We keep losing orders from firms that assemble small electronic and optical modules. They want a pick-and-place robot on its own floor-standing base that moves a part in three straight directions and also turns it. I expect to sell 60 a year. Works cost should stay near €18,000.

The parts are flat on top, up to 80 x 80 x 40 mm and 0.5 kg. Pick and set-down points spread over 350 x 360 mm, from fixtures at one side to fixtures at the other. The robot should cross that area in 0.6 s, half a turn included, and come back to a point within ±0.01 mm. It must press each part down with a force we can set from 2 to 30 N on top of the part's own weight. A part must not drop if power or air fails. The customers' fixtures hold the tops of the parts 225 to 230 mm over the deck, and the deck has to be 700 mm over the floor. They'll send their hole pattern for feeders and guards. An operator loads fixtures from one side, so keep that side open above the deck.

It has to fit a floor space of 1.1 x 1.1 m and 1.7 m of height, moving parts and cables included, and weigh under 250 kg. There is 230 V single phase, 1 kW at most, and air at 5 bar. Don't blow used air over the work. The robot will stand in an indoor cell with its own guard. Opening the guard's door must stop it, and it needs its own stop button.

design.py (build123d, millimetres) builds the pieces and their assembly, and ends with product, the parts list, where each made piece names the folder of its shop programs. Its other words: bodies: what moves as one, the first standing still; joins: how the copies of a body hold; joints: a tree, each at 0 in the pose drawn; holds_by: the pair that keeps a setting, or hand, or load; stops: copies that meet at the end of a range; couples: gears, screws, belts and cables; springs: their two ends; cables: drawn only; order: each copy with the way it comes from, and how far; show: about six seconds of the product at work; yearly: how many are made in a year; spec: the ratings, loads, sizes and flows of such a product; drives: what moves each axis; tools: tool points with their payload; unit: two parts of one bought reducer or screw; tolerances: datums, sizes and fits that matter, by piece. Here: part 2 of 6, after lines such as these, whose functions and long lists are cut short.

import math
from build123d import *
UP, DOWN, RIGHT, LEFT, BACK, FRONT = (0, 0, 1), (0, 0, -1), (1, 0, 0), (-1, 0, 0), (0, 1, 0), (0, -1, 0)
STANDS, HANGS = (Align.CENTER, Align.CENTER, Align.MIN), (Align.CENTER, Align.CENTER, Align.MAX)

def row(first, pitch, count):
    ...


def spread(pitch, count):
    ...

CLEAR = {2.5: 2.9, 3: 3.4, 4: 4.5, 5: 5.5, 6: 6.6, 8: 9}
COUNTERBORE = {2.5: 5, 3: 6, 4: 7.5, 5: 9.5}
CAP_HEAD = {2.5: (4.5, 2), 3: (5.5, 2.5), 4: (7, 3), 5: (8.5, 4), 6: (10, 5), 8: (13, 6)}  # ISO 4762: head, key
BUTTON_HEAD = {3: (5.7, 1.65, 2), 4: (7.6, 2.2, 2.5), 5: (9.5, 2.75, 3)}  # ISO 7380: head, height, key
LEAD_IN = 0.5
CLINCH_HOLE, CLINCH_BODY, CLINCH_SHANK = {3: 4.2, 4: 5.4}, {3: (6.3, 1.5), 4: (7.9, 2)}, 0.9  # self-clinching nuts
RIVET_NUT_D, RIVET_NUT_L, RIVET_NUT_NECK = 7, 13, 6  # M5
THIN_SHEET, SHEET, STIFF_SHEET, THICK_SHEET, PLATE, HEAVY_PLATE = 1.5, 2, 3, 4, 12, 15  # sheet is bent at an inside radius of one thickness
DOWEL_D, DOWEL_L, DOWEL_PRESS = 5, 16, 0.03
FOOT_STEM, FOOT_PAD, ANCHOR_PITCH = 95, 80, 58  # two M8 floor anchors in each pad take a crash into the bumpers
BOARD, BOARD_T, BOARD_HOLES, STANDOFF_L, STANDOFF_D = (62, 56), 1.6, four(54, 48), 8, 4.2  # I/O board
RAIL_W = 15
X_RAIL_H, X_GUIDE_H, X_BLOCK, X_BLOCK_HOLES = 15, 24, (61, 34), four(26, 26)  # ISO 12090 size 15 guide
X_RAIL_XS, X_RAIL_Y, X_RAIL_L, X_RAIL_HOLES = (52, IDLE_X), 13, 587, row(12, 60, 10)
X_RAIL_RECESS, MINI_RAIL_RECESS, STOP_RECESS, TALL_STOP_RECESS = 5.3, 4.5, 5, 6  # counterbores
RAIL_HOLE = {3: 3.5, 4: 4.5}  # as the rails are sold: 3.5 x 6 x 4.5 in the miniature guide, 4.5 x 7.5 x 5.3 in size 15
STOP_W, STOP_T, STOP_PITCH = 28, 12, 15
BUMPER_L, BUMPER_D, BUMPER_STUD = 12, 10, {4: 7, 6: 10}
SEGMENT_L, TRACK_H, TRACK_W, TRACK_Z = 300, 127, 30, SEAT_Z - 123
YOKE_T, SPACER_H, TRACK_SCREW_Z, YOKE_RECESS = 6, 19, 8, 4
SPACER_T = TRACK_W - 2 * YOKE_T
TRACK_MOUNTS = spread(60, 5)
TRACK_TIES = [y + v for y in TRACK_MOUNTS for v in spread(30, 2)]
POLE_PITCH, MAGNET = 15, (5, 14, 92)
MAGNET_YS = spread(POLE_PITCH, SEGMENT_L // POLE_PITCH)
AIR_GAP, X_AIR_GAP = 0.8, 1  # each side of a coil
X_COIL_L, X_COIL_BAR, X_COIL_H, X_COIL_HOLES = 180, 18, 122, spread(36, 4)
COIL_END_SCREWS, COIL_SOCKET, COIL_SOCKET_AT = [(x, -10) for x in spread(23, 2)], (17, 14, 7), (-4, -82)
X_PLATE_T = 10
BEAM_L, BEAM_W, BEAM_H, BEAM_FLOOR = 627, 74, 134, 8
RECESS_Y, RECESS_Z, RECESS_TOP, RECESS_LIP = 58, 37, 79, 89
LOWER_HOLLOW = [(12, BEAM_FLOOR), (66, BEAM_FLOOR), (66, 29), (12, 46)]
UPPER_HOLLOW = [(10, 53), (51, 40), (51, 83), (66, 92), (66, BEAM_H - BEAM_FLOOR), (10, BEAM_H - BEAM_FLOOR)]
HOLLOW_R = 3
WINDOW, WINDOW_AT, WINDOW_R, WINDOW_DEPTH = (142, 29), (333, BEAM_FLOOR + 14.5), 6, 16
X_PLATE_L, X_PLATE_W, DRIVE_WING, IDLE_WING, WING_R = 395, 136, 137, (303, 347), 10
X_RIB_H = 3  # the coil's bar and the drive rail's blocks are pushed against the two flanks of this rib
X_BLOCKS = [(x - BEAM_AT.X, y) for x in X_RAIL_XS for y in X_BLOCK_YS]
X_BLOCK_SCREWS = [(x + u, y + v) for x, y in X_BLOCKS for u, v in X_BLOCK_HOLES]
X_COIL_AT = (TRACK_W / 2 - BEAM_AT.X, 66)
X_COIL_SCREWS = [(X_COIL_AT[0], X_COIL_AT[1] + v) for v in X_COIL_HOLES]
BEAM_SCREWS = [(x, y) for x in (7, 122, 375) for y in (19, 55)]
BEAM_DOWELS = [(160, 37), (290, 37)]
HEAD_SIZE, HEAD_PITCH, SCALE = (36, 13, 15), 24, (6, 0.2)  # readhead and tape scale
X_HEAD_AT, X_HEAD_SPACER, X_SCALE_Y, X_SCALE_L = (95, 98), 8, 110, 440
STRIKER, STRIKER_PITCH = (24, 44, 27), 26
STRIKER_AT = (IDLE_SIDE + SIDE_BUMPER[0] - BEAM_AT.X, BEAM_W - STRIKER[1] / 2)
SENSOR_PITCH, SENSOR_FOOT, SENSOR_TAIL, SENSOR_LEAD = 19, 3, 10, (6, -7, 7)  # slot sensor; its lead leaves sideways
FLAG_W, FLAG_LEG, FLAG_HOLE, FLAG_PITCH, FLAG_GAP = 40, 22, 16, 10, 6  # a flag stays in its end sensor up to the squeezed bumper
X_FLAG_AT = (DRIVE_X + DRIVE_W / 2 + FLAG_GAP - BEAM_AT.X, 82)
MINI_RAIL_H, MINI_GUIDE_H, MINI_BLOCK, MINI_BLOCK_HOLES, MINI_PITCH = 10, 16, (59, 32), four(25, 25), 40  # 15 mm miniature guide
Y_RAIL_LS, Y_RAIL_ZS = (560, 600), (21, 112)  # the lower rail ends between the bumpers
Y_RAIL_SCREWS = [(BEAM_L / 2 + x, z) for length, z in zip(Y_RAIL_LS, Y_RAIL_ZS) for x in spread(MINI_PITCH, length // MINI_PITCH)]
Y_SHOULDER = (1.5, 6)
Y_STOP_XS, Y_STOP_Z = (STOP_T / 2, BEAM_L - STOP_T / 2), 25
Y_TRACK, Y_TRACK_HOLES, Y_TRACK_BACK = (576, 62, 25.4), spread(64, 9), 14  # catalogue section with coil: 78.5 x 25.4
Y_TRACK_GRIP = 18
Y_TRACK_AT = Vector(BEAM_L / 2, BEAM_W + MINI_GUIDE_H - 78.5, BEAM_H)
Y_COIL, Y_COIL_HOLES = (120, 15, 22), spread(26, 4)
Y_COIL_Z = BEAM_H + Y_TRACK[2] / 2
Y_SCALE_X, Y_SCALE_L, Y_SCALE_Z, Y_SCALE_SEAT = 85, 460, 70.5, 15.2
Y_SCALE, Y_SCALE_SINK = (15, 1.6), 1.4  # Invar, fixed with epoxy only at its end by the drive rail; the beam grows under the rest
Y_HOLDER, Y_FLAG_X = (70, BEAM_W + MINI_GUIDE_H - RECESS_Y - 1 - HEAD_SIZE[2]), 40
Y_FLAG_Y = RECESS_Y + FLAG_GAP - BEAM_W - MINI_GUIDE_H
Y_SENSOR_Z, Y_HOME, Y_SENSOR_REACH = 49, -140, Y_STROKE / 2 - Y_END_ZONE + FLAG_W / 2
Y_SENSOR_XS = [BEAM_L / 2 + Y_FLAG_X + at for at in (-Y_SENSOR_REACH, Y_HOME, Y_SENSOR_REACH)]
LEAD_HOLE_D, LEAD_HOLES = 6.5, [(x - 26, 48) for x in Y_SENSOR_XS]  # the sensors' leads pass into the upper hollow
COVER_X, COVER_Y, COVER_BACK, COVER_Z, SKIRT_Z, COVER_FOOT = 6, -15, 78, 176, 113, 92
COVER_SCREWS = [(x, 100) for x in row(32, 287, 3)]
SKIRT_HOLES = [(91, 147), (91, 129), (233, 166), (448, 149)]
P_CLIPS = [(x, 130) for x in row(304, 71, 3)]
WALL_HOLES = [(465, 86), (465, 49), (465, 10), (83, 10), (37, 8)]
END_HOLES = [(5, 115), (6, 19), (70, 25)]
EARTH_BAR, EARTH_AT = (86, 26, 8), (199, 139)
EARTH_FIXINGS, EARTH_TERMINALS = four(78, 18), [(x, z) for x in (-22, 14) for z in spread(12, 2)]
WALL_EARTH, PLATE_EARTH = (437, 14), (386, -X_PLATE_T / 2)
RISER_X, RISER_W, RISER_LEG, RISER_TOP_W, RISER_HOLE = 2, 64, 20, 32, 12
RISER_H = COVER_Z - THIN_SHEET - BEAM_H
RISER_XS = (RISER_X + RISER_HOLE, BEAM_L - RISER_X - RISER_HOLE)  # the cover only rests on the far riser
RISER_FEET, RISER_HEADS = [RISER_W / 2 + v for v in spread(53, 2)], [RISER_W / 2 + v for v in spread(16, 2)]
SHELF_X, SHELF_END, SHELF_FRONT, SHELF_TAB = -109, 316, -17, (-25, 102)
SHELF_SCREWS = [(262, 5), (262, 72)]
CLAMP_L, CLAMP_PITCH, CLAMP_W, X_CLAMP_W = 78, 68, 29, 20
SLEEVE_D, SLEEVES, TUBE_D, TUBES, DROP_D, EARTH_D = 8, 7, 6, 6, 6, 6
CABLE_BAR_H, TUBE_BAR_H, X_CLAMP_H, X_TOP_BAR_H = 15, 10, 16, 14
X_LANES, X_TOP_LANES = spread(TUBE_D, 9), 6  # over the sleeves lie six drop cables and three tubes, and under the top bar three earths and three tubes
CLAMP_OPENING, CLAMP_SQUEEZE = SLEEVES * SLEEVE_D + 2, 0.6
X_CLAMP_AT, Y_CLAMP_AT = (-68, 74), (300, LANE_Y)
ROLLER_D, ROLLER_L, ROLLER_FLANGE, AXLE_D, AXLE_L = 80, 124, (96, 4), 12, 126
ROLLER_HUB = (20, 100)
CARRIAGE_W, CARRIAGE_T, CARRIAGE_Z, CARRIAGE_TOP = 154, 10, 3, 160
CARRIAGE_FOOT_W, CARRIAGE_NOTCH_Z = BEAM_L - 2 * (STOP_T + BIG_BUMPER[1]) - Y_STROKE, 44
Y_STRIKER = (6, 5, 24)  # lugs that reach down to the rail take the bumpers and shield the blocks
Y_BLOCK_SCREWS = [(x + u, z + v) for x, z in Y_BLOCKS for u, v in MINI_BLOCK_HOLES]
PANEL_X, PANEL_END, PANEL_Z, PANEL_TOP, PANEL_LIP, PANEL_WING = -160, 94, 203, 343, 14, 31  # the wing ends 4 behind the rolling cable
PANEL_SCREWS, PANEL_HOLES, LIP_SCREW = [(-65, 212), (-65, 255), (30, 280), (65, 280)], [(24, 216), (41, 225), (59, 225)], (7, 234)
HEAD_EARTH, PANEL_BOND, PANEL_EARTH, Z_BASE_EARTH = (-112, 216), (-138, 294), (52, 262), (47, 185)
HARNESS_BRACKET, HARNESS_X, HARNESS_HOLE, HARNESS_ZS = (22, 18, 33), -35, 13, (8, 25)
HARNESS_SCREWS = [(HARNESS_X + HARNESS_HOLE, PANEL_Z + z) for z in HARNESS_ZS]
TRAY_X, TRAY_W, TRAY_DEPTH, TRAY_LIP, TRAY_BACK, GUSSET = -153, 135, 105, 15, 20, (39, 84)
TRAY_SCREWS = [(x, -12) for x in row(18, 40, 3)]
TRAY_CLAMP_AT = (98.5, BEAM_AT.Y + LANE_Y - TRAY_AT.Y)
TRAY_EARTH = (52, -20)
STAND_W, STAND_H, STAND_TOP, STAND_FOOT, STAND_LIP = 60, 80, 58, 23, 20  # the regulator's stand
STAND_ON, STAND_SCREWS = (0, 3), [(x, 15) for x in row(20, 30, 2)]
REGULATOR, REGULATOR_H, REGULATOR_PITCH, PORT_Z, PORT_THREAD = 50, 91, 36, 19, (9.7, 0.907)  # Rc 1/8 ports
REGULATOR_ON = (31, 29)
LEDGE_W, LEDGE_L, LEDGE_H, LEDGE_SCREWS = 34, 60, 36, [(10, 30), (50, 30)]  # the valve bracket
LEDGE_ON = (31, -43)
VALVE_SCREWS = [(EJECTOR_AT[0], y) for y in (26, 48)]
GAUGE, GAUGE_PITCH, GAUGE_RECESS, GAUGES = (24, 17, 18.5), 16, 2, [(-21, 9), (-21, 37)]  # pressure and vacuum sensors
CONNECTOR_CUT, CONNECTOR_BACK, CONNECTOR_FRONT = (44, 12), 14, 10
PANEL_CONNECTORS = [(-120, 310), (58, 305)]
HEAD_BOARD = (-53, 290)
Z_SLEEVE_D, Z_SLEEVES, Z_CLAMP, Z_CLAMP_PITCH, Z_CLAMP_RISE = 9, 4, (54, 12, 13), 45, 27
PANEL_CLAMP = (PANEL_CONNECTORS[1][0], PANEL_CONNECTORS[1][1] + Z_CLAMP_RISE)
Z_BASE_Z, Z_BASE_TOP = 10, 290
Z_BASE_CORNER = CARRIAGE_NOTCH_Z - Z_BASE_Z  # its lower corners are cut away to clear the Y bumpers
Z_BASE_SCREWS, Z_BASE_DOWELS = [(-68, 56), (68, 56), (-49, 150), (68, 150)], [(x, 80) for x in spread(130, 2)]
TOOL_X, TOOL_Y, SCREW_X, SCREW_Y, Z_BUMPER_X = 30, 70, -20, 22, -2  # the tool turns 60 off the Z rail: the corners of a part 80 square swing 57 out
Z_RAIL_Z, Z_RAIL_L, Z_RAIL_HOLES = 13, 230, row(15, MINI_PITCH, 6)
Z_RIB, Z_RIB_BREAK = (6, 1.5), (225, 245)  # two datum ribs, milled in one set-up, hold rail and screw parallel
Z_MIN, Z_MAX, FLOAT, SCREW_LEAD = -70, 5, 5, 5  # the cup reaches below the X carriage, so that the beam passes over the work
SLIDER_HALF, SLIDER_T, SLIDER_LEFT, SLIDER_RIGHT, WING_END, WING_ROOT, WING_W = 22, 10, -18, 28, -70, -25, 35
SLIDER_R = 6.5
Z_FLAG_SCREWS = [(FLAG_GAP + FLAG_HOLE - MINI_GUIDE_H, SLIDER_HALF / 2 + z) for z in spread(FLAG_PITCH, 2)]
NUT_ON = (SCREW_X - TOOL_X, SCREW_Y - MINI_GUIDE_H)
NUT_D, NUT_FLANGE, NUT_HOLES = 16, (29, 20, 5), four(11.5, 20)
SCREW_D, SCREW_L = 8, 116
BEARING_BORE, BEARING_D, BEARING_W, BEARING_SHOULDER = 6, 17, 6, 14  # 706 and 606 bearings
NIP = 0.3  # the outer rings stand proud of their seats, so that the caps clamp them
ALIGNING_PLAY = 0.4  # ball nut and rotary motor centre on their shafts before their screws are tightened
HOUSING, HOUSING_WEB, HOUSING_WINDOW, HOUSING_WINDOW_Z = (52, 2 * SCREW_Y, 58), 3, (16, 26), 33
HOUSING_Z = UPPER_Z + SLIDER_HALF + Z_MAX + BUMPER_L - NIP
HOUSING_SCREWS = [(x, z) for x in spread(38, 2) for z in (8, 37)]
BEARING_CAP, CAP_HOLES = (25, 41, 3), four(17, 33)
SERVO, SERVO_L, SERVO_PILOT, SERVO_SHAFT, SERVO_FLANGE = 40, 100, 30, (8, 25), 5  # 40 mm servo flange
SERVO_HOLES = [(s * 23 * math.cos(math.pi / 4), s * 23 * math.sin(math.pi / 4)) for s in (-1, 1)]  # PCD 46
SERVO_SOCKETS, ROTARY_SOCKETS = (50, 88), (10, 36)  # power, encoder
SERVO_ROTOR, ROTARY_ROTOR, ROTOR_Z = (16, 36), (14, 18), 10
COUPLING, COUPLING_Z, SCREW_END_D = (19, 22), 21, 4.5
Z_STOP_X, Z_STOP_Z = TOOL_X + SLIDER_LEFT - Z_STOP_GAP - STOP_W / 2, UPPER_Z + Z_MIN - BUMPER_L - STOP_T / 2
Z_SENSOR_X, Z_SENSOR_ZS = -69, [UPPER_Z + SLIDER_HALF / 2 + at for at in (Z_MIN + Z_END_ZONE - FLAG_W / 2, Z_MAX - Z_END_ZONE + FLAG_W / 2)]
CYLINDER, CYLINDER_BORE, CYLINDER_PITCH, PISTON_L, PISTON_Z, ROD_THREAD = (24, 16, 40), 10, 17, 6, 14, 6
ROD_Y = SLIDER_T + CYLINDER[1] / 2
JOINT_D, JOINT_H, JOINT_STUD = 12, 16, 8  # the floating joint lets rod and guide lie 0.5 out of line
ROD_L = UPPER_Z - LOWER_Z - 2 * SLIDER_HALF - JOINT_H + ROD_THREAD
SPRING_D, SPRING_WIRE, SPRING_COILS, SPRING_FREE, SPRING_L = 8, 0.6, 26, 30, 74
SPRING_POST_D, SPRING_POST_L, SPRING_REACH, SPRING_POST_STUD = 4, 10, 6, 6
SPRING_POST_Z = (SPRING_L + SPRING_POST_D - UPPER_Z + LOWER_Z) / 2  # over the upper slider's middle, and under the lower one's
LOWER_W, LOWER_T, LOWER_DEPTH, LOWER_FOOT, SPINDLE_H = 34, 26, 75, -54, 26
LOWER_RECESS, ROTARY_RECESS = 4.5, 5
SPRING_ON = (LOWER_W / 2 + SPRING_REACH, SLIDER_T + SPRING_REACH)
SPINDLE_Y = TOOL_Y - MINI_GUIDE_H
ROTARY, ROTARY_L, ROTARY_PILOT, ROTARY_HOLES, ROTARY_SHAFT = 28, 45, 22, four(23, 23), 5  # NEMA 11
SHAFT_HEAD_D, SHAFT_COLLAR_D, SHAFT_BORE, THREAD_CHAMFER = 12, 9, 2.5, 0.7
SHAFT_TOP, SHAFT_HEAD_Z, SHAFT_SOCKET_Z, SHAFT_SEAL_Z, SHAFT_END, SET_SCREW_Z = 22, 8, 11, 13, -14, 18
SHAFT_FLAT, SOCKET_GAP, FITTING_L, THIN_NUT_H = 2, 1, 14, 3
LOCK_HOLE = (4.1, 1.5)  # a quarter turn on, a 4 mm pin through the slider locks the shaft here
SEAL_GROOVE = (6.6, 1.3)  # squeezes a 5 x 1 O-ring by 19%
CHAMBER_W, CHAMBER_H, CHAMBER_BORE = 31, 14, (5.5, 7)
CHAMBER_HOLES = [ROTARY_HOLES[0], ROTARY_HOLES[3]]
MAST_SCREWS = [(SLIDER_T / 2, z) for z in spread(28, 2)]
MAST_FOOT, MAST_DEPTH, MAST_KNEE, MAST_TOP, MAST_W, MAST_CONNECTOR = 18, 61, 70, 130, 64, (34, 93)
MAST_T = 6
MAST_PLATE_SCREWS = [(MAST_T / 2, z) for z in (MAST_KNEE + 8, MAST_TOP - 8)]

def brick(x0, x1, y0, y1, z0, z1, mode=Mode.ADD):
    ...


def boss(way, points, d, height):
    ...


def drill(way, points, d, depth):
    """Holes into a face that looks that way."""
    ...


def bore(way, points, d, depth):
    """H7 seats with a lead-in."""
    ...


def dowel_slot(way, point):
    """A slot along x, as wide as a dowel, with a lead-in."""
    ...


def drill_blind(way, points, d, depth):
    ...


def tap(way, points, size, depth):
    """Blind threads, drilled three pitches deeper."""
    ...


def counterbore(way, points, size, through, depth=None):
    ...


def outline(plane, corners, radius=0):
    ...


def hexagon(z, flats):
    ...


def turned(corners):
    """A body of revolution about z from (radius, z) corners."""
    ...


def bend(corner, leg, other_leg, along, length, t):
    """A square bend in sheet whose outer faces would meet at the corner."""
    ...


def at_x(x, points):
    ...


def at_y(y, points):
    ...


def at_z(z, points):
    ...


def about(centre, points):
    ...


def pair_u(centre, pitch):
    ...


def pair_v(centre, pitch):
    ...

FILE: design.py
# ================================================================ X carriage and beam
def make_x_carriage():
    corners = [(0, 0), (X_PLATE_L, 0), (X_PLATE_L, BEAM_W), (IDLE_WING[1], BEAM_W), (IDLE_WING[1], X_PLATE_W), (IDLE_WING[0], X_PLATE_W),
               (IDLE_WING[0], BEAM_W), (DRIVE_WING, BEAM_W), (DRIVE_WING, X_PLATE_W), (0, X_PLATE_W)]
    with BuildPart() as plate:
        with BuildSketch() as plan:
            Polygon(*corners, align=None)
            fillet([v for v in plan.vertices() if abs(v.Y - BEAM_W) < 0.01 and v.X < X_PLATE_L], WING_R)
        extrude(amount=-X_PLATE_T)
        brick(X_COIL_AT[0] + TRACK_W / 2, X_BLOCKS[0][0] - X_BLOCK[1] / 2, 0, X_PLATE_W, -X_PLATE_T - X_RIB_H, -X_PLATE_T)
        counterbore(UP, at_z(0, X_BLOCK_SCREWS + X_COIL_SCREWS), 4, X_PLATE_T)
        drill(UP, at_z(0, pair_v(STRIKER_AT, STRIKER_PITCH)), 6, X_PLATE_T)
        counterbore(UP, at_z(0, pair_v(X_HEAD_AT, HEAD_PITCH)), 3, X_PLATE_T)
        drill(UP, at_z(0, BEAM_SCREWS), CLEAR[6], X_PLATE_T)
        drill(UP, at_z(0, pair_v((X_FLAG_AT[0] + FLAG_HOLE, X_FLAG_AT[1]), FLAG_PITCH)), 3, X_PLATE_T)
        bore(UP, at_z(0, BEAM_DOWELS), DOWEL_D - DOWEL_PRESS, X_PLATE_T)
        tap(FRONT, at_y(0, [PLATE_EARTH, (PLATE_EARTH[0] - 20, PLATE_EARTH[1])]), 4, 9)
    return plate.part


def make_striker():
    with BuildPart() as striker:
        Box(*STRIKER, align=HANGS)
        drill(UP, at_z(0, pair_v((0, 0), STRIKER_PITCH)), CLEAR[6], STRIKER[2])
    return striker.part


def make_readhead_spacer():
    with BuildPart() as spacer:
        Box(*HEAD_SIZE[:2], X_HEAD_SPACER, align=HANGS)
        drill(UP, at_z(0, pair_u((0, 0), HEAD_PITCH)), CLEAR[3], X_HEAD_SPACER)
    return spacer.part


def make_flag():
    t, half = THIN_SHEET, FLAG_W / 2
    with BuildPart() as flag:
        brick(2 * t, FLAG_LEG, -half, half, -t, 0)
        bend((0, -half, 0), RIGHT, DOWN, BACK, FLAG_W, t)
        brick(0, t, -half, half, -FLAG_LEG, -2 * t)
        drill(UP, at_z(0, pair_v((FLAG_HOLE, 0), FLAG_PITCH)), CLEAR[3], t)
    return flag.part


def beam_section(stock=0):
    """The beam's outline; as extruded it has stock on the underside, the top and the rail faces."""
    face, low, high = BEAM_W + 2 * stock, -stock, BEAM_H + stock
    lip = RECESS_LIP + 2 * stock * (RECESS_LIP - RECESS_TOP) / (BEAM_W - RECESS_Y)
    return [(0, low), (face, low), (face, RECESS_Z), (RECESS_Y, RECESS_Z), (RECESS_Y, RECESS_TOP), (face, lip), (face, high), (0, high)]


def make_beam():
    datum = Y_RAIL_ZS[1] - RAIL_W / 2
    with BuildPart() as beam:
        extrude(outline(Plane.YZ, beam_section()), BEAM_L, dir=RIGHT)
        brick(0, BEAM_L, BEAM_W, BEAM_W + Y_SHOULDER[0], datum - Y_SHOULDER[1], datum)  # the upper rail's datum
        brick(0, BEAM_L, RECESS_Y - Y_SCALE_SINK, RECESS_Y, *(Y_SCALE_Z + z for z in spread(Y_SCALE_SEAT, 2)), Mode.SUBTRACT)  # the scale's groove
        for hollow in (LOWER_HOLLOW, UPPER_HOLLOW):
            extrude(outline(Plane.YZ, hollow, HOLLOW_R), BEAM_L, dir=RIGHT, mode=Mode.SUBTRACT)
        with BuildSketch(Plane.XZ):
            with Locations(WINDOW_AT):
                RectangleRounded(*WINDOW, WINDOW_R)
        extrude(amount=-WINDOW_DEPTH, mode=Mode.SUBTRACT)
        drill(DOWN, at_z(0, BEAM_SCREWS), 6, BEAM_FLOOR)
        locating, clocking = at_z(0, BEAM_DOWELS)
        bore(DOWN, [locating], DOWEL_D, BEAM_FLOOR)
        dowel_slot(DOWN, clocking)
        drill(UP, [Y_TRACK_AT + (x, Y_TRACK_BACK / 2, 0) for x in Y_TRACK_HOLES], 4, BEAM_FLOOR)
        tap(UP, [(x, y, BEAM_H) for x in RISER_XS for y in RISER_FEET], 4, BEAM_FLOOR)
        drill(BACK, at_y(BEAM_W, Y_RAIL_SCREWS), 3, BEAM_FLOOR)
        tap(BACK, at_y(BEAM_W, [p for x in Y_STOP_XS for p in pair_v((x, Y_STOP_Z), STOP_PITCH)]), 4, BEAM_FLOOR)
        drill(BACK, at_y(RECESS_Y, [p for x in Y_SENSOR_XS for p in pair_u((x, Y_SENSOR_Z), SENSOR_PITCH)]), 3, BEAM_FLOOR)
        drill(BACK, at_y(RECESS_Y, LEAD_HOLES), LEAD_HOLE_D, BEAM_FLOOR)
        drill(FRONT, at_y(0, COVER_SCREWS + [WALL_EARTH]), 4, LOWER_HOLLOW[0][0])
        tap(FRONT, at_y(0, WALL_HOLES), 3, 5)
        drill_blind(LEFT, at_x(0, END_HOLES), 2.5, 5)
    return beam.part


def make_cover():
    t, length = THIN_SHEET, BEAM_L - COVER_X
    with BuildPart() as cover:
        brick(COVER_X, BEAM_L, COVER_Y + 2 * t, COVER_BACK, COVER_Z - t, COVER_Z)
        bend((COVER_X, COVER_Y, COVER_Z), BACK, DOWN, RIGHT, length, t)
        brick(COVER_X, BEAM_L, COVER_Y, COVER_Y + t, SKIRT_Z + 2 * t, COVER_Z - 2 * t)
        bend((COVER_X, COVER_Y, SKIRT_Z), BACK, UP, RIGHT, length, t)
        brick(COVER_X, BEAM_L, COVER_Y + 2 * t, -2 * t, SKIRT_Z, SKIRT_Z + t)
        bend((COVER_X, 0, SKIRT_Z + t), FRONT, DOWN, RIGHT, length, t)
        brick(COVER_X, BEAM_L, -t, 0, COVER_FOOT, SKIRT_Z - t)
        drill(FRONT, at_y(-t, COVER_SCREWS), CLEAR[4], t)
        drill(FRONT, at_y(COVER_Y, SKIRT_HOLES), 3, t)
        drill(FRONT, at_y(COVER_Y, P_CLIPS + about(EARTH_AT, EARTH_FIXINGS)), CLINCH_HOLE[3], t)
        drill(UP, at_z(COVER_Z, [(RISER_X + RISER_HOLE, y) for y in RISER_HEADS]), CLEAR[4], t)
        drill(UP, at_z(COVER_Z, pair_v(Y_CLAMP_AT, CLAMP_PITCH)), CLEAR[8], t)  # room for the shelf's nuts
        drill(UP, at_z(COVER_Z, SHELF_SCREWS), CLINCH_HOLE[3], t)
    return cover.part


def make_riser():
    t, side = SHEET, (RISER_W - RISER_TOP_W) / 2
    with BuildPart() as riser:
        brick(2 * t, RISER_LEG, 0, RISER_W, 0, t)
        bend((0, 0, 0), RIGHT, UP, BACK, RISER_W, t)
        brick(0, t, 0, RISER_W, 2 * t, RISER_H - 3 * t)
        brick(0, t, side, RISER_W - side, RISER_H - 3 * t, RISER_H - 2 * t)
        bend((0, side, RISER_H), RIGHT, DOWN, BACK, RISER_TOP_W, t)
        brick(2 * t, RISER_LEG, side, RISER_W - side, RISER_H - t, RISER_H)
        drill(UP, [(RISER_HOLE, y, t) for y in RISER_FEET], CLEAR[4], t)
        drill(UP, [(RISER_HOLE, y, RISER_H) for y in RISER_HEADS], CLINCH_HOLE[4], t)
    return riser.part


def make_cable_shelf():
    corners = [(SHELF_X, SHELF_FRONT), (SHELF_END, SHELF_FRONT), (SHELF_END, COVER_BACK), (SHELF_TAB[0], COVER_BACK), SHELF_TAB, (SHELF_X, SHELF_TAB[1])]
    with BuildPart() as shelf:
        extrude(outline(Plane.XY, corners, 2), STIFF_SHEET, dir=UP)
        drill(UP, [(RISER_X + RISER_HOLE, y, STIFF_SHEET) for y in RISER_HEADS], CLEAR[4], STIFF_SHEET)
        drill(UP, at_z(STIFF_SHEET, SHELF_SCREWS), CLEAR[3], STIFF_SHEET)
        drill(UP, at_z(STIFF_SHEET, pair_u(X_CLAMP_AT, CLAMP_PITCH) + pair_v(Y_CLAMP_AT, CLAMP_PITCH)), CLINCH_HOLE[4], STIFF_SHEET)
    return shelf.part


def clamp_bar(size, pitch, opening, layers=1, offset=0):
    """A bridge whose opening is a little lower than the layers that it holds."""
    with BuildPart() as bar:
        Box(*size, align=STANDS)
        with Locations((offset, 0)):
            Box(opening[0], size[1], opening[1] - layers * CLAMP_SQUEEZE, align=STANDS, mode=Mode.SUBTRACT)
        drill(UP, at_z(size[2], pair_u((0, 0), pitch)), CLEAR[4], size[2])
    return bar.part


def make_cable_bar():
    return clamp_bar((CLAMP_L, CLAMP_W, CABLE_BAR_H), CLAMP_PITCH, (CLAMP_OPENING, SLEEVE_D))


def make_tube_bar():
    return clamp_bar((CLAMP_L, CLAMP_W, TUBE_BAR_H), CLAMP_PITCH, (CLAMP_OPENING, TUBE_D))


def make_x_cable_clamp():
    return clamp_bar((CLAMP_L, X_CLAMP_W, X_CLAMP_H), CLAMP_PITCH, (SLEEVES * SLEEVE_D + 1, SLEEVE_D + DROP_D), layers=2)


def make_x_top_bar():
    middle = sum(X_LANES[:X_TOP_LANES]) / X_TOP_LANES
    return clamp_bar((CLAMP_L, X_CLAMP_W, X_TOP_BAR_H), CLAMP_PITCH, (X_TOP_LANES * TUBE_D + 1, TUBE_D), offset=middle)


def make_z_cable_clamp():
    return clamp_bar(Z_CLAMP, Z_CLAMP_PITCH, (Z_SLEEVES * Z_SLEEVE_D + 1, Z_SLEEVE_D))


def make_earth_bar():
    with BuildPart() as bar:
        Box(*EARTH_BAR, align=STANDS)
        drill(UP, at_z(EARTH_BAR[2], EARTH_FIXINGS), CLEAR[3], EARTH_BAR[2])
        drill(UP, at_z(EARTH_BAR[2], EARTH_TERMINALS), 4, EARTH_BAR[2])
    return bar.part


# ================================================================ head
def make_y_carriage():
    t, foot = CARRIAGE_T, CARRIAGE_FOOT_W / 2
    half = [(foot, CARRIAGE_Z), (foot, CARRIAGE_NOTCH_Z), (CARRIAGE_W / 2, CARRIAGE_NOTCH_Z), (CARRIAGE_W / 2, CARRIAGE_TOP)]
    with BuildPart() as plate:
        with BuildSketch(Plane.XZ) as front:
            Polygon(*half, *[(-x, z) for x, z in reversed(half)], align=None)
            fillet(front.vertices().sort_by_distance((0, CARRIAGE_NOTCH_Z, 0))[:2], SLIDER_R)
        extrude(amount=-t)
        with Locations(*at_y(-Y_STRIKER[1] / 2, pair_u((0, Y_STOP_Z), CARRIAGE_FOOT_W - Y_STRIKER[0]))):
            Box(*Y_STRIKER)
        counterbore(BACK, at_y(t, Y_BLOCK_SCREWS + pair_u((0, Y_SCALE_Z), HEAD_PITCH)), 3, t)
        counterbore(BACK, [(x, t, Y_COIL_Z) for x in Y_COIL_HOLES], 4, t)
        drill(BACK, at_y(t, Z_BASE_SCREWS), 5, t)
        bore(BACK, at_y(t, Z_BASE_DOWELS), DOWEL_D - DOWEL_PRESS, t)
    return plate.part


def make_readhead_holder():
    (length, depth), half = Y_HOLDER, HEAD_SIZE[1] / 2
    with BuildPart() as holder:
        brick(-HEAD_SIZE[0] / 2, length - HEAD_SIZE[0] / 2, -depth, 0, -half, half)
        drill(BACK, at_y(0, pair_u((0, 0), HEAD_PITCH)), CLEAR[3], depth)
        drill(UP, at_z(half, pair_u((Y_FLAG_X, Y_FLAG_Y + FLAG_HOLE), FLAG_PITCH)), 3, 2 * half)
    return holder.part


def make_z_base():
    t, (width, height) = CARRIAGE_T, Z_RIB
    rail, housing = TOOL_X - RAIL_W / 2, SCREW_X + HOUSING[0] / 2
    half = [(CARRIAGE_W / 2 - Z_BASE_CORNER, Z_BASE_Z), (CARRIAGE_W / 2, Z_BASE_Z + Z_BASE_CORNER), (CARRIAGE_W / 2, Z_BASE_TOP)]
    with BuildPart() as plate:
        extrude(outline(Plane.XZ, half + [(-x, z) for x, z in reversed(half)], 4), t, dir=BACK)
        brick(rail - width, rail, t, t + height, Z_RAIL_Z, Z_RIB_BREAK[0])
        brick(housing, housing + width, t, t + height, Z_RIB_BREAK[1], Z_BASE_TOP)
        counterbore(BACK, at_y(t, Z_BASE_SCREWS), 5, t)
        drill(BACK, [(TOOL_X, t, Z_RAIL_Z + z) for z in Z_RAIL_HOLES], 3, t)
        drill(BACK, at_y(t, [p for z in Z_SENSOR_ZS for p in pair_v((Z_SENSOR_X, z), SENSOR_PITCH)]), 3, t)
        drill(BACK, at_y(t, pair_u((Z_STOP_X, Z_STOP_Z), STOP_PITCH) + PANEL_SCREWS + HARNESS_SCREWS + [PANEL_EARTH, Z_BASE_EARTH]), 4, t)
        counterbore(FRONT, at_y(0, about((SCREW_X, HOUSING_Z), HOUSING_SCREWS)), 4, t)
        clocking, locating = at_y(0, Z_BASE_DOWELS)
        bore(FRONT, [locating], DOWEL_D, t)
        dowel_slot(FRONT, clocking)
    return plate.part


def make_screw_housing():
    height = HOUSING[2]
    with BuildPart() as housing:
        with Locations((0, 0, NIP)):
            Box(*HOUSING[:2], height - NIP, align=STANDS)
        drill(UP, [(0, 0, height)], BEARING_SHOULDER, height)
        bore(DOWN, [(0, 0, NIP)], BEARING_D, 2 * BEARING_W - NIP)
        bore(UP, [(0, 0, height)], SERVO_PILOT, height - 2 * BEARING_W - HOUSING_WEB)
        with BuildSketch(Plane.XZ):  # a key reaches the coupling through this window
            with Locations((0, HOUSING_WINDOW_Z)):
                RectangleRounded(*HOUSING_WINDOW, WINDOW_R)
        extrude(amount=-SCREW_Y, mode=Mode.SUBTRACT)
        tap(UP, at_z(height, SERVO_HOLES), 4, 9)
        tap(DOWN, at_z(NIP, CAP_HOLES), 3, 7)
        tap(DOWN, [(Z_BUMPER_X - SCREW_X, 0, NIP)], 4, 9)
        tap(FRONT, at_y(-SCREW_Y, HOUSING_SCREWS), 4, 8)
    return housing.part


def make_bearing_cap():
    width, length, t = BEARING_CAP
    with BuildPart() as cap:
        with BuildSketch():
            RectangleRounded(width, length, 3)
            Circle(BEARING_SHOULDER / 2, mode=Mode.SUBTRACT)
        extrude(amount=-t)
        drill(UP, at_z(0, CAP_HOLES), CLEAR[3], t)
    return cap.part


def make_upper_slider():
    half, near, far = SLIDER_HALF, NUT_ON[1] - WING_W / 2, NUT_ON[1] + WING_W / 2
    with BuildPart() as slider:
        with BuildSketch(Plane.XZ.offset(-near)) as front:
            Polygon((WING_END, 0), (SLIDER_LEFT, 0), (SLIDER_LEFT, -half), (SLIDER_RIGHT, -half), (SLIDER_RIGHT, half), (WING_END, half), align=None)
            fillet(front.vertices().sort_by_distance((SLIDER_LEFT, 0, 0))[0], SLIDER_R)
        extrude(amount=-WING_W)
        brick(WING_ROOT, SLIDER_RIGHT, near, 0, -half, half, Mode.SUBTRACT)
        brick(WING_ROOT, SLIDER_RIGHT, SLIDER_T, far, -half, half, Mode.SUBTRACT)
        counterbore(BACK, at_y(SLIDER_T, MINI_BLOCK_HOLES), 3, SLIDER_T)
        drill(BACK, at_y(SLIDER_T, pair_u((0, 0), CYLINDER_PITCH) + [(SPRING_ON[0], SPRING_POST_Z)]), 3, SLIDER_T)
        bore(UP, [(*NUT_ON, half)], NUT_D + ALIGNING_PLAY, half)
        drill(UP, at_z(half, about(NUT_ON, NUT_HOLES)), CLEAR[3], half)
        tap(LEFT, at_x(WING_END, Z_FLAG_SCREWS), 3, 8)
        tap(RIGHT, at_x(SLIDER_RIGHT, MAST_SCREWS), 3, 8)
    return slider.part


def make_lower_slider():
    half, axis, foot, top = LOWER_W / 2, (0, SPINDLE_Y), LOWER_FOOT + NIP, LOWER_FOOT + SPINDLE_H
    with BuildPart() as slider:
        brick(-half, half, 0, LOWER_T, foot, SLIDER_HALF)
        brick(-half, half, LOWER_T, LOWER_DEPTH, foot, top)
        counterbore(BACK, at_y(LOWER_T, MINI_BLOCK_HOLES), 3, LOWER_T, depth=LOWER_RECESS)
        tap(UP, [(0, ROD_Y, SLIDER_HALF)], 4, JOINT_STUD + 2)
        tap(RIGHT, [(half, SPRING_ON[1], -SPRING_POST_Z)], 3, SPRING_POST_STUD + 1)
        drill(UP, [(*axis, top)], BEARING_SHOULDER, SPINDLE_H)
        bore(UP, [(*axis, top)], ROTARY_PILOT + ALIGNING_PLAY, 2.5)
        bore(DOWN, [(*axis, foot)], BEARING_D, BEARING_W - NIP)
        counterbore(DOWN, at_z(LOWER_FOOT, about(axis, ROTARY_HOLES)), 2.5, SPINDLE_H, depth=ROTARY_RECESS)
        tap(DOWN, at_z(foot, about(axis, CAP_HOLES)), 3, 7)
        drill(BACK, [(0, LOWER_DEPTH, LOWER_FOOT + SET_SCREW_Z)], CLEAR[4], LOWER_DEPTH - SPINDLE_Y)  # the way in for the set screw and its key
    return slider.part


def make_tool_shaft():
    journal, collar, head = BEARING_BORE / 2, SHAFT_COLLAR_D / 2, SHAFT_HEAD_D / 2
    with BuildPart() as shaft:  # M6 under the bearing, for its nut and the tool
        turned([(0, SHAFT_END), (journal - THREAD_CHAMFER, SHAFT_END), (journal, SHAFT_END + THREAD_CHAMFER), (journal, BEARING_W), (collar, BEARING_W),
                (collar, SHAFT_HEAD_Z), (head, SHAFT_HEAD_Z), (head, SHAFT_TOP - LEAD_IN), (head - LEAD_IN, SHAFT_TOP), (0, SHAFT_TOP)])
        bore(UP, [(0, 0, SHAFT_TOP)], ROTARY_SHAFT, SHAFT_TOP - SHAFT_SOCKET_Z)
        drill(DOWN, [(0, 0, SHAFT_SEAL_Z)], *SEAL_GROOVE)
        drill(UP, [(0, 0, SHAFT_TOP)], SHAFT_BORE, SHAFT_TOP - SHAFT_END)
        drill(BACK, [(0, head, SET_SCREW_Z)], 3, head)
        drill_blind(RIGHT, [(head, 0, SET_SCREW_Z)], *LOCK_HOLE)
    return shaft.part

def make_balance_spring():  # its coils and the hooks in the posts' eyes are drawn as one tube
    return make_ring(SPRING_D - 2 * SPRING_WIRE, SPRING_D, SPRING_L)


def make_vacuum_chamber():
    with BuildPart() as chamber:
        with BuildSketch():
            RectangleRounded(CHAMBER_W, CHAMBER_W, 2)
        extrude(amount=CHAMBER_H)
        drill(UP, [(0, 0, CHAMBER_H)], 5, CHAMBER_H)
        drill(DOWN, [(0, 0, 0)], *CHAMBER_BORE)
        drill(DOWN, [(0, 0, 0)], *SEAL_GROOVE)
        counterbore(UP, at_z(CHAMBER_H, CHAMBER_HOLES), 2.5, CHAMBER_H)
    return chamber.part


def connector_cut(plane, centres):
    with BuildSketch(plane) as sketch:
        with Locations(*centres):
            Rectangle(*CONNECTOR_CUT)
    return sketch.sketch


def make_cable_mast():
    corners = [(0, -SLIDER_HALF), (MAST_FOOT, -SLIDER_HALF), (MAST_DEPTH, MAST_KNEE), (MAST_DEPTH, MAST_TOP), (MAST_DEPTH - MAST_FOOT, MAST_TOP), (0, MAST_KNEE / 2)]
    with BuildPart() as mast:
        extrude(outline(Plane.YZ, corners), MAST_T, dir=RIGHT)
        drill(LEFT, at_x(0, MAST_SCREWS), CLEAR[3], MAST_T)
        tap(BACK, at_y(MAST_DEPTH, MAST_PLATE_SCREWS), 3, 7)
    return mast.part


def make_mast_plate():
    t, clamp = STIFF_SHEET, (MAST_CONNECTOR[0], MAST_CONNECTOR[1] + Z_CLAMP_RISE)
    with BuildPart() as plate:
        extrude(outline(Plane.XZ, [(-t, MAST_KNEE), (MAST_W, MAST_KNEE), (MAST_W, MAST_TOP), (-t, MAST_TOP)], t), t, dir=BACK)
        extrude(connector_cut(Plane.XZ, [MAST_CONNECTOR]), -t, mode=Mode.SUBTRACT)
        drill(FRONT, at_y(0, pair_u(clamp, Z_CLAMP_PITCH)), CLINCH_HOLE[4], t)
        drill(FRONT, at_y(0, MAST_PLATE_SCREWS), CLEAR[3], t)
    return plate.part


def make_head_panel():
    t, height = STIFF_SHEET, PANEL_TOP - PANEL_Z
    with BuildPart() as panel:
        brick(PANEL_X + 2 * t, PANEL_END - 2 * t, -t, 0, PANEL_Z, PANEL_TOP)
        bend((PANEL_X, -t, PANEL_Z), RIGHT, BACK, UP, height, t)
        brick(PANEL_X, PANEL_X + t, t, PANEL_LIP - t, PANEL_Z, PANEL_TOP)
        bend((PANEL_END, 0, PANEL_Z), LEFT, FRONT, UP, height, t)
        wing = [(-2 * t, PANEL_Z), (-2 * t, PANEL_TOP), (-PANEL_WING, PANEL_TOP), (-PANEL_LIP, PANEL_Z)]
        extrude(outline(Plane.YZ.offset(PANEL_END), wing), t, dir=LEFT)
        extrude(connector_cut(Plane.XZ, PANEL_CONNECTORS), t, mode=Mode.SUBTRACT)
        drill(BACK, at_y(0, PANEL_SCREWS + HARNESS_SCREWS + [PANEL_EARTH] + about((TRAY_X, PANEL_TOP), TRAY_SCREWS)), CLEAR[4], t)
        drill(BACK, at_y(0, pair_u(PANEL_CLAMP, Z_CLAMP_PITCH) + [HEAD_EARTH, PANEL_BOND]), CLINCH_HOLE[4], t)
        drill(BACK, at_y(0, PANEL_HOLES), CLEAR[3], t)
        drill(LEFT, at_x(PANEL_X, [LIP_SCREW]), 3, t)
        drill(BACK, at_y(0, about(HEAD_BOARD, BOARD_HOLES)), STANDOFF_D, t)
    return panel.part


def make_head_tray():
    t, relief = STIFF_SHEET, 2 * STIFF_SHEET + 1
    gusset = [(relief, -2 * t), (relief, -TRAY_LIP), (TRAY_DEPTH - GUSSET[0], -GUSSET[1]), (TRAY_DEPTH, -GUSSET[1]),
              (TRAY_DEPTH, -TRAY_BACK - t), (TRAY_DEPTH - relief, -TRAY_BACK - t), (TRAY_DEPTH - relief, -2 * t)]
    with BuildPart() as tray:
        brick(2 * t, TRAY_W - 2 * t, relief, TRAY_DEPTH - relief, -t, 0)
        brick(relief, TRAY_W - relief, 2 * t, TRAY_DEPTH - 2 * t, -t, 0)
        bend((relief, 0, 0), BACK, DOWN, RIGHT, TRAY_W - 2 * relief, t)
        brick(relief, TRAY_W - relief, 0, t, -TRAY_LIP, -2 * t)
        bend((relief, TRAY_DEPTH, 0), FRONT, DOWN, RIGHT, TRAY_W - 2 * relief, t)
        brick(relief, TRAY_W - relief, TRAY_DEPTH - t, TRAY_DEPTH, -TRAY_BACK, -2 * t)
        for x, inward in ((0, RIGHT), (TRAY_W, LEFT)):  # the gussets' heels bear on the panel
            bend((x, relief, 0), inward, DOWN, BACK, TRAY_DEPTH - 2 * relief, t)
            extrude(outline(Plane.YZ.offset(x), gusset), t, dir=inward)
        drill(BACK, at_y(TRAY_DEPTH, TRAY_SCREWS), CLINCH_HOLE[4], t)
        drill(UP, at_z(0, pair_v(TRAY_CLAMP_AT, CLAMP_PITCH)), CLINCH_HOLE[4], t)
        drill(UP, at_z(0, about(STAND_ON, STAND_SCREWS)), CLEAR[4], t)
        drill(LEFT, at_x(0, about(LEDGE_ON, LEDGE_SCREWS)), CLINCH_HOLE[3], t)
        drill(RIGHT, at_x(TRAY_W, [TRAY_EARTH]), CLINCH_HOLE[4], t)
    return tray.part


def make_regulator_stand():
    t, relief = THICK_SHEET, 2 * THICK_SHEET + 1
    with BuildPart() as stand:
        brick(relief, STAND_W, 2 * t, STAND_FOOT, 0, t)
        bend((relief, 0, 0), BACK, UP, RIGHT, STAND_W - relief, t)
        brick(relief, STAND_W, 0, t, 2 * t, STAND_H - 2 * t)
        bend((relief, 0, STAND_H), BACK, DOWN, RIGHT, STAND_W - relief, t)
        brick(relief, STAND_W, 2 * t, STAND_TOP, STAND_H - t, STAND_H)
        brick(2 * t, relief, 0, t, relief, STAND_H - relief)  # a lip stiffens the upright
        bend((0, 0, relief), RIGHT, BACK, UP, STAND_H - 2 * relief, t)
        brick(0, t, 2 * t, STAND_LIP, relief, STAND_H - relief)
        brick(2 * t, relief, STAND_LIP + 1, STAND_TOP, STAND_H - t, STAND_H)  # and another the top
        bend((0, STAND_LIP + 1, STAND_H), RIGHT, DOWN, BACK, STAND_TOP - STAND_LIP - 1, t)
        brick(0, t, STAND_LIP + 1, STAND_TOP, STAND_H - STAND_LIP, STAND_H - 2 * t)
        drill(UP, at_z(t, STAND_SCREWS), CLINCH_HOLE[4], t)
        drill(UP, at_z(STAND_H, pair_u(REGULATOR_ON, REGULATOR_PITCH)), CLEAR[4], t)
    return stand.part


def make_valve_bracket():
    t = THICK_SHEET
    with BuildPart() as bracket:
        brick(-LEDGE_W, -2 * t, 0, LEDGE_L, 0, t)
        bend((0, 0, 0), LEFT, UP, BACK, LEDGE_L, t)
        brick(-t, 0, 0, LEDGE_L, 2 * t, LEDGE_H)
        drill(RIGHT, at_x(0, LEDGE_SCREWS), CLEAR[3], t)
        drill(DOWN, at_z(0, VALVE_SCREWS + [p for at in GAUGES for p in pair_u(at, GAUGE_PITCH)]), 3, t)
    return bracket.part


def make_harness_bracket():
    t, (foot, web, height) = SHEET, HARNESS_BRACKET
    with BuildPart() as bracket:
        brick(2 * t, foot, -t, 0, 0, height)
        bend((0, 0, 0), RIGHT, FRONT, UP, height, t)
        brick(0, t, -web, -2 * t, 0, height)
        drill(BACK, [(HARNESS_HOLE, 0, z) for z in HARNESS_ZS], CLEAR[4], t)
    return bracket.part


def make_io_board():
    with BuildPart() as board:
        with BuildSketch():
            Rectangle(*BOARD)
        extrude(amount=BOARD_T)
        drill(DOWN, at_z(0, BOARD_HOLES), 3.2, BOARD_T)
    return board.part


# ================================================================ standard parts
def make_cap_screw(size, length):
    head, key = CAP_HEAD[size]
    edge = size / 10
    with BuildPart() as screw:
        turned([(0, -length), (size / 2 - edge, -length), (size / 2, edge - length), (size / 2, 0), (head / 2, 0), (head / 2, size - edge), (head / 2 - edge, size), (0, size)])
        extrude(hexagon(size, key), -0.55 * size, mode=Mode.SUBTRACT)
    return screw.part


def make_button_screw(size, length):
    head, height, key = BUTTON_HEAD[size]
    edge = size / 10
    with BuildPart() as screw:
        with BuildSketch(Plane.XZ):
            with BuildLine():
                Polyline((0.4 * size, height), (0, height), (0, -length), (size / 2 - edge, -length), (size / 2, edge - length), (size / 2, 0), (head / 2, 0), (head / 2, 0.15 * height))
                RadiusArc((0.4 * size, height), (head / 2, 0.15 * height), 1.2 * size)
            make_face()
        revolve(axis=Axis.Z)
        extrude(hexagon(height, key), -0.6 * height, mode=Mode.SUBTRACT)
    return screw.part


def make_set_screw():
    with BuildPart() as screw:
        turned([(0, -3), (1.15, -3), (1.5, -2.65), (1.5, 0), (0, 0)])
        extrude(hexagon(0, 1.5), -1.2, mode=Mode.SUBTRACT)
    return screw.part


def make_nut(size, flats, height):
    with BuildPart() as nut:
        extrude(hexagon(0, flats), height)
        drill(DOWN, [(0, 0, 0)], size, height)
    return nut.part


def make_ring(inside, outside, height):
    with BuildPart() as ring:
        Cylinder(outside / 2, height, align=STANDS)
        drill(DOWN, [(0, 0, 0)], inside, height)
    return ring.part


def make_clinch_nut(size):
    with BuildPart() as nut:
        add(make_ring(size, *CLINCH_BODY[size]))
        with Locations((0, 0, -CLINCH_SHANK)):
            add(make_ring(size, CLINCH_HOLE[size], CLINCH_SHANK))
    return nut.part


def make_rivet_nut():  # its small head and the fold that setting raises behind the wall are not drawn
    with BuildPart() as nut:
        Cylinder(RIVET_NUT_D / 2, RIVET_NUT_L, align=HANGS)
        drill(UP, [(0, 0, 0)], 5, RIVET_NUT_L)
        drill(UP, [(0, 0, 0)], CLEAR[5], RIVET_NUT_NECK)
    return nut.part


def make_inner_ring():  # its row of balls is a plain band
    with BuildPart() as ring:
        add(make_ring(BEARING_BORE, 9.6, BEARING_W))
        with Locations((0, 0, 1)):
            add(make_ring(9, 12.06, BEARING_W - 2))
    return ring.part


def make_dowel(d=DOWEL_D, length=DOWEL_L):
    with BuildPart() as dowel:
        Cylinder(d / 2, length, align=STANDS)
        chamfer(dowel.edges().filter_by(GeomType.CIRCLE), LEAD_IN)
    return dowel.part


def make_o_ring(inside):
    with BuildPart() as ring:
        Torus((inside + 1) / 2, 0.5)
    return ring.part


def make_levelling_foot():
    with BuildPart() as foot:
        turned([(0, 0), (FOOT_PAD / 2, 0), (FOOT_PAD / 2, 8), (19, 8), (12, 18), (8, 18), (8, FOOT_STEM), (0, FOOT_STEM)])
        extrude(hexagon(18, 19), 10)
        drill(UP, at_z(8, pair_u((0, 0), ANCHOR_PITCH)), CLEAR[8], 8)
    return foot.part


def make_bumper(d, length, thread=4):
    with BuildPart() as bumper:
        Cylinder(d / 2, length, align=STANDS)
        fillet(bumper.edges().sort_by(Axis.Z)[-1], 1.5)
        Cylinder(thread / 2, BUMPER_STUD[thread], align=HANGS)
    return bumper.part


def make_spring_post():
    with BuildPart() as post:
        Cylinder(1.5, SPRING_POST_STUD, align=HANGS)
        extrude(hexagon(0, 5.5), 1.5)
        Cylinder(SPRING_POST_D / 2, SPRING_POST_L, align=STANDS)
        drill(BACK, [(0, SPRING_POST_D / 2, SPRING_REACH)], 1.8, SPRING_POST_D)
    return post.part


# ================================================================ bought motion parts
def guide_rail(length, height, holes, size, recess):
    """Along x from its end, with a raceway in each flank."""
    with BuildPart() as rail:
        extrude(outline(Plane.YZ, rail_section(height)), length, dir=RIGHT)
        mouths = [(x, 0, height) for x in holes]
        drill(UP, mouths, RAIL_HOLE[size], height)
        drill(UP, mouths, COUNTERBORE[size], recess)
    return rail.part


def rail_section(height, play=0):
    half = RAIL_W / 2 + play
    flank = [(half, 0), (half, 0.35 * height), (half - 1.5, 0.5 * height), (half - 1.5, 0.65 * height), (half, 0.8 * height), (half, height + play)]
    return flank + [(-y, z) for y, z in reversed(flank)]


def guide_block(size, height, rail_height, holes, thread, depth, nipple):
    """Steel body, two end caps with wipers, and a grease nipple; the origin lies on the rail's seat."""
    length, width = size
    with BuildPart() as block:
        brick(10 - length / 2, length / 2 - 10, -width / 2, width / 2, 4, height)
        brick(-length / 2, length / 2, 0.5 - width / 2, width / 2 - 0.5, 4, height - 0.5)
        extrude(outline(Plane.YZ, rail_section(rail_height, 0.04)), length, both=True, mode=Mode.SUBTRACT)
        drill(UP, at_z(height, holes), thread, depth)
        if nipple:
            boss(LEFT, [(-length / 2, 0, height - 4.5)], 7, nipple / 2)
            boss(LEFT, [(-length / 2, 0, height - 4.5)], 4.5, nipple)
            for x, way in zip(spread(length, 2), (LEFT, RIGHT)):  # the end caps' screws
                boss(way, at_x(x, pair_u((0, height / 2), width - 9)), 4.5, 1.2)
    return block.part


def make_x_rail():
    return guide_rail(X_RAIL_L, X_RAIL_H, X_RAIL_HOLES, 4, X_RAIL_RECESS)


def make_x_block():
    return guide_block(X_BLOCK, X_GUIDE_H, X_RAIL_H, X_BLOCK_HOLES, 4, 6, 5)


def make_y_rail(length):
    return guide_rail(length, MINI_RAIL_H, row(MINI_PITCH / 2, MINI_PITCH, length // MINI_PITCH), 3, MINI_RAIL_RECESS)


def make_z_rail():
    return guide_rail(Z_RAIL_L, MINI_RAIL_H, Z_RAIL_HOLES, 3, MINI_RAIL_RECESS)


def make_mini_block():
    return guide_block(MINI_BLOCK, MINI_GUIDE_H, MINI_RAIL_H, MINI_BLOCK_HOLES, 3, 4.5, 0)


def track_holes(ys):
    return [(0, y, TRACK_SCREW_Z) for y in ys]


def make_x_track():
    """One segment as its maker closes it: two yokes on a spacer, and two rows of magnets."""
    half = SEGMENT_L / 2
    with BuildPart() as track:
        for x0, x1, height in ((0, YOKE_T, TRACK_H), (YOKE_T, TRACK_W - YOKE_T, SPACER_H), (TRACK_W - YOKE_T, TRACK_W, TRACK_H)):
            with BuildSketch() as plan:
                with Locations((x0, -half)):
                    Rectangle(x1 - x0, SEGMENT_L, align=Align.MIN)
                chamfer(plan.vertices(), 0.4)
            extrude(amount=height)
        with Locations(*[(TRACK_W / 2 + x, y, TRACK_H - 0.5) for x in spread(SPACER_T - MAGNET[0], 2) for y in MAGNET_YS]):
            Box(*MAGNET, align=HANGS)
        drill(LEFT, track_holes(TRACK_TIES), 5, TRACK_W)
        drill(LEFT, track_holes(TRACK_TIES), COUNTERBORE[5], YOKE_RECESS)
        counterbore(LEFT, track_holes(TRACK_MOUNTS), 5, TRACK_W, depth=YOKE_T)
    return track.part


def make_x_coil():
    with BuildPart() as coil:
        Box(TRACK_W, X_COIL_L, X_COIL_BAR, align=HANGS)
        Box(SPACER_T - 2 * (MAGNET[0] + X_AIR_GAP), X_COIL_L, X_COIL_H, align=HANGS)
        drill(UP, [(0, y, 0) for y in X_COIL_HOLES], 4, 8)
        drill(FRONT, at_y(-X_COIL_L / 2, COIL_END_SCREWS), 3, 10)
    return coil.part


def make_coil_socket():
    _, depth, height = COIL_SOCKET
    with BuildPart() as socket:
        Box(*COIL_SOCKET, align=STANDS)
        with Locations(*at_y(-depth / 2, pair_u((0, height / 2), 7))):
            Box(4, 3, 3.5, mode=Mode.SUBTRACT)
    return socket.part


def make_y_track():
    length, depth, height = Y_TRACK
    with BuildPart() as track:
        brick(-length / 2, length / 2, 0, depth, 0, height)
        brick(-length / 2, length / 2, Y_TRACK_BACK, depth, 5, height - 5, Mode.SUBTRACT)
        with Locations(*[(x, depth - 21, z) for x in spread(16, length // 16) for z in (7, height - 7)]):
            Box(14, 42, 4)  # magnets
        counterbore(UP, [(x, Y_TRACK_BACK / 2, height) for x in Y_TRACK_HOLES], 4, height, depth=height - Y_TRACK_GRIP)
    return track.part


def make_y_coil():
    length, depth, height = Y_COIL
    blade = Y_TRACK[2] / 2 - 9 - AIR_GAP
    with BuildPart() as coil:
        brick(-length / 2, length / 2, -depth, 0, -height / 2, height / 2)
        brick(-length / 2, length / 2, -Y_TRACK[1], -depth, -blade, blade)
        drill(BACK, [(x, 0, 0) for x in Y_COIL_HOLES], 4, 8)
    return coil.part


def make_cable_roller():
    (flange, t), (hub, hub_l), end = ROLLER_FLANGE, ROLLER_HUB, ROLLER_L / 2
    half = [(hub / 2 + 0.05, hub_l / 2 + 0.1), (AXLE_D / 2 + 0.5, hub_l / 2 + 0.1), (AXLE_D / 2 + 0.5, end), (flange / 2, end), (flange / 2, end - t / 2), (ROLLER_D / 2, end - t)]
    with BuildPart() as roller:
        turned(half + [(r, -z) for r, z in reversed(half)])
    return roller.part


def make_roller_axle():  # its two ball bearings are drawn as one hub
    with BuildPart() as axle:
        Cylinder(AXLE_D / 2, AXLE_L)
        Cylinder(ROLLER_HUB[0] / 2, ROLLER_HUB[1])
        for way in (UP, DOWN):
            drill(way, [Vector(way) * (AXLE_L / 2)], 5, 10)
    return axle.part


def make_readhead():
    with BuildPart() as head:
        Box(*HEAD_SIZE, align=HANGS)
        chamfer(head.edges().filter_by(Axis.Z), 1)
        drill(UP, at_z(0, pair_u((0, 0), HEAD_PITCH)), 3, 9)
    return head.part


def make_scale(length, size=SCALE):
    with BuildPart() as tape:
        brick(0, length, -size[0] / 2, size[0] / 2, 0, size[1])
    return tape.part


def make_slot_sensor():
    with BuildPart() as sensor:
        with BuildSketch():
            SlotCenterToCenter(SENSOR_PITCH, 7)
        extrude(amount=SENSOR_FOOT)
        brick(-3.2, 3.2, -SENSOR_TAIL, 13, 0, 13.4)
        brick(-3.2, 3.2, 4, 13, 4.2, 9.2, Mode.SUBTRACT)
        boss(LEFT, [SENSOR_LEAD], 4.4, SENSOR_LEAD[0])
        drill(DOWN, at_z(0, pair_u((0, 0), SENSOR_PITCH)), 3.2, SENSOR_FOOT)
    return sensor.part


def make_z_motor():
    with BuildPart() as motor:
        with BuildSketch():
            RectangleRounded(SERVO, SERVO, 2)
        extrude(amount=SERVO_FLANGE)
        with BuildSketch() as case:
            Rectangle(SERVO, SERVO)
            chamfer(case.vertices(), 13)
        extrude(amount=SERVO_L)
        Cylinder(SERVO_PILOT / 2, 2.5, align=HANGS)
        with Locations(*[(-SERVO / 2 - 3, 0, z) for z in SERVO_SOCKETS]):
            Box(6, 12, 16)
        drill(DOWN, [(0, 0, -2.5)], SERVO_SHAFT[0] + 0.1, SERVO_L - 7.5)
        drill(DOWN, [(0, 0, ROTOR_Z - 0.1)], SERVO_ROTOR[0] + 0.6, SERVO_ROTOR[1] + 0.2)
        drill(DOWN, at_z(0, SERVO_HOLES), CLEAR[4], SERVO_FLANGE)
    return motor.part


def make_z_motor_shaft():
    with BuildPart() as shaft:
        boss(UP, [(0, 0, -SERVO_SHAFT[1])], SERVO_SHAFT[0], SERVO_SHAFT[1] + SERVO_L - 11)
        boss(UP, [(0, 0, ROTOR_Z)], *SERVO_ROTOR)
        chamfer(shaft.edges().sort_by(Axis.Z)[0], LEAD_IN)
    return shaft.part


def make_coupling():
    d, length = COUPLING
    with BuildPart() as coupling:
        turned([(SCREW_END_D / 2, 0), (d / 2, 0), (d / 2, 8), (d / 2 - 2, 8), (d / 2 - 2, length - 8), (d / 2, length - 8), (d / 2, length),
                (SERVO_SHAFT[0] / 2, length), (SERVO_SHAFT[0] / 2, 10), (SCREW_END_D / 2, 10)])
        drill(BACK, [(6, d / 2, z) for z in (4, length - 4)], 3.5, 6)  # the hubs' clamp screws
    return coupling.part


def make_ball_screw():
    journal, end = BEARING_BORE / 2, SCREW_END_D / 2
    with BuildPart() as screw:
        turned([(0, -SCREW_L), (SCREW_D / 2, -SCREW_L), (SCREW_D / 2, -5), (SHAFT_COLLAR_D / 2, -5), (SHAFT_COLLAR_D / 2, 0), (journal, 0),
                (journal, COUPLING_Z - 2), (end, COUPLING_Z - 2), (end, COUPLING_Z + 8), (0, COUPLING_Z + 8)])
    return screw.part


def make_ball_nut():
    d, flats, t = NUT_FLANGE
    with BuildPart() as nut:
        with BuildSketch():
            Circle(d / 2)
            Rectangle(flats, d, mode=Mode.INTERSECT)
        extrude(amount=t)
        Cylinder(NUT_D / 2 - 0.02, SLIDER_HALF - 1, align=HANGS)
        drill(UP, [(0, 0, t)], SCREW_D + 0.1, t + SLIDER_HALF)
        drill(UP, at_z(t, NUT_HOLES), 3, t)
    return nut.part


def make_cylinder():
    width, depth, height = CYLINDER
    with BuildPart() as body:
        Box(*CYLINDER, align=STANDS)
        boss(UP, [(0, 0, height)], 8, 10)  # push-in port
        brick(-3, 3, depth / 2, depth / 2 + 4, 10, 32)  # contact switch
        drill(DOWN, [(0, 0, 0)], 4.1, PISTON_Z)
        drill(DOWN, [(0, 0, PISTON_Z)], CYLINDER_BORE, PISTON_L + FLOAT)
        drill(DOWN, [(0, 0, PISTON_Z)], 2.5, height)
        drill(BACK, at_y(depth / 2, pair_u((0, SLIDER_HALF), CYLINDER_PITCH)), CLEAR[3], depth)
    return body.part


def make_piston_rod():
    with BuildPart() as rod:
        boss(UP, [(0, 0, -ROD_L)], 4, ROD_L + PISTON_Z)
        boss(UP, [(0, 0, PISTON_Z)], CYLINDER_BORE - 0.06, PISTON_L)
    return rod.part


def make_floating_joint():  # its ball and socket are drawn as one
    with BuildPart() as joint:
        Cylinder(2, JOINT_STUD, align=HANGS)
        extrude(hexagon(0, 10), 4)
        boss(UP, [(0, 0, 4)], JOINT_D, JOINT_H - 9)
        extrude(hexagon(JOINT_H, 7), -5)
        drill(UP, [(0, 0, JOINT_H)], 4, ROD_THREAD + 1)
    return joint.part


def make_rotary_motor():
    with BuildPart() as motor:
        with BuildSketch() as case:
            Rectangle(ROTARY, ROTARY)
            chamfer(case.vertices(), 1.5)
        extrude(amount=ROTARY_L)
        Cylinder(ROTARY_PILOT / 2, 2, align=HANGS)
        with Locations(*[(ROTARY / 2 + 2.5, 0, z) for z in ROTARY_SOCKETS]):
            Box(5, 12, 7)
        drill(UP, [(0, 0, ROTARY_L)], ROTARY_SHAFT + 0.1, ROTARY_L + 2)
        drill(DOWN, [(0, 0, ROTOR_Z - 0.1)], ROTARY_ROTOR[0] + 0.6, ROTARY_ROTOR[1] + 0.2)
        drill(DOWN, at_z(0, ROTARY_HOLES), 2.5, 5)
        drill(UP, at_z(ROTARY_L, CHAMBER_HOLES), 2.5, 6)
    return motor.part


def make_rotary_shaft():
    end = SHAFT_SOCKET_Z + SOCKET_GAP - SPINDLE_H
    with BuildPart() as shaft:
        boss(UP, [(0, 0, end)], ROTARY_SHAFT - 0.02, ROTARY_L + 5 - end)
        chamfer(shaft.edges().filter_by(GeomType.CIRCLE), LEAD_IN)
        boss(UP, [(0, 0, ROTOR_Z)], *ROTARY_ROTOR)
        drill(DOWN, [(0, 0, end)], SHAFT_BORE, 2 * ROTARY_L)
        brick(-3, 3, SHAFT_FLAT, 3, end + 4, -4, Mode.SUBTRACT)
    return shaft.part
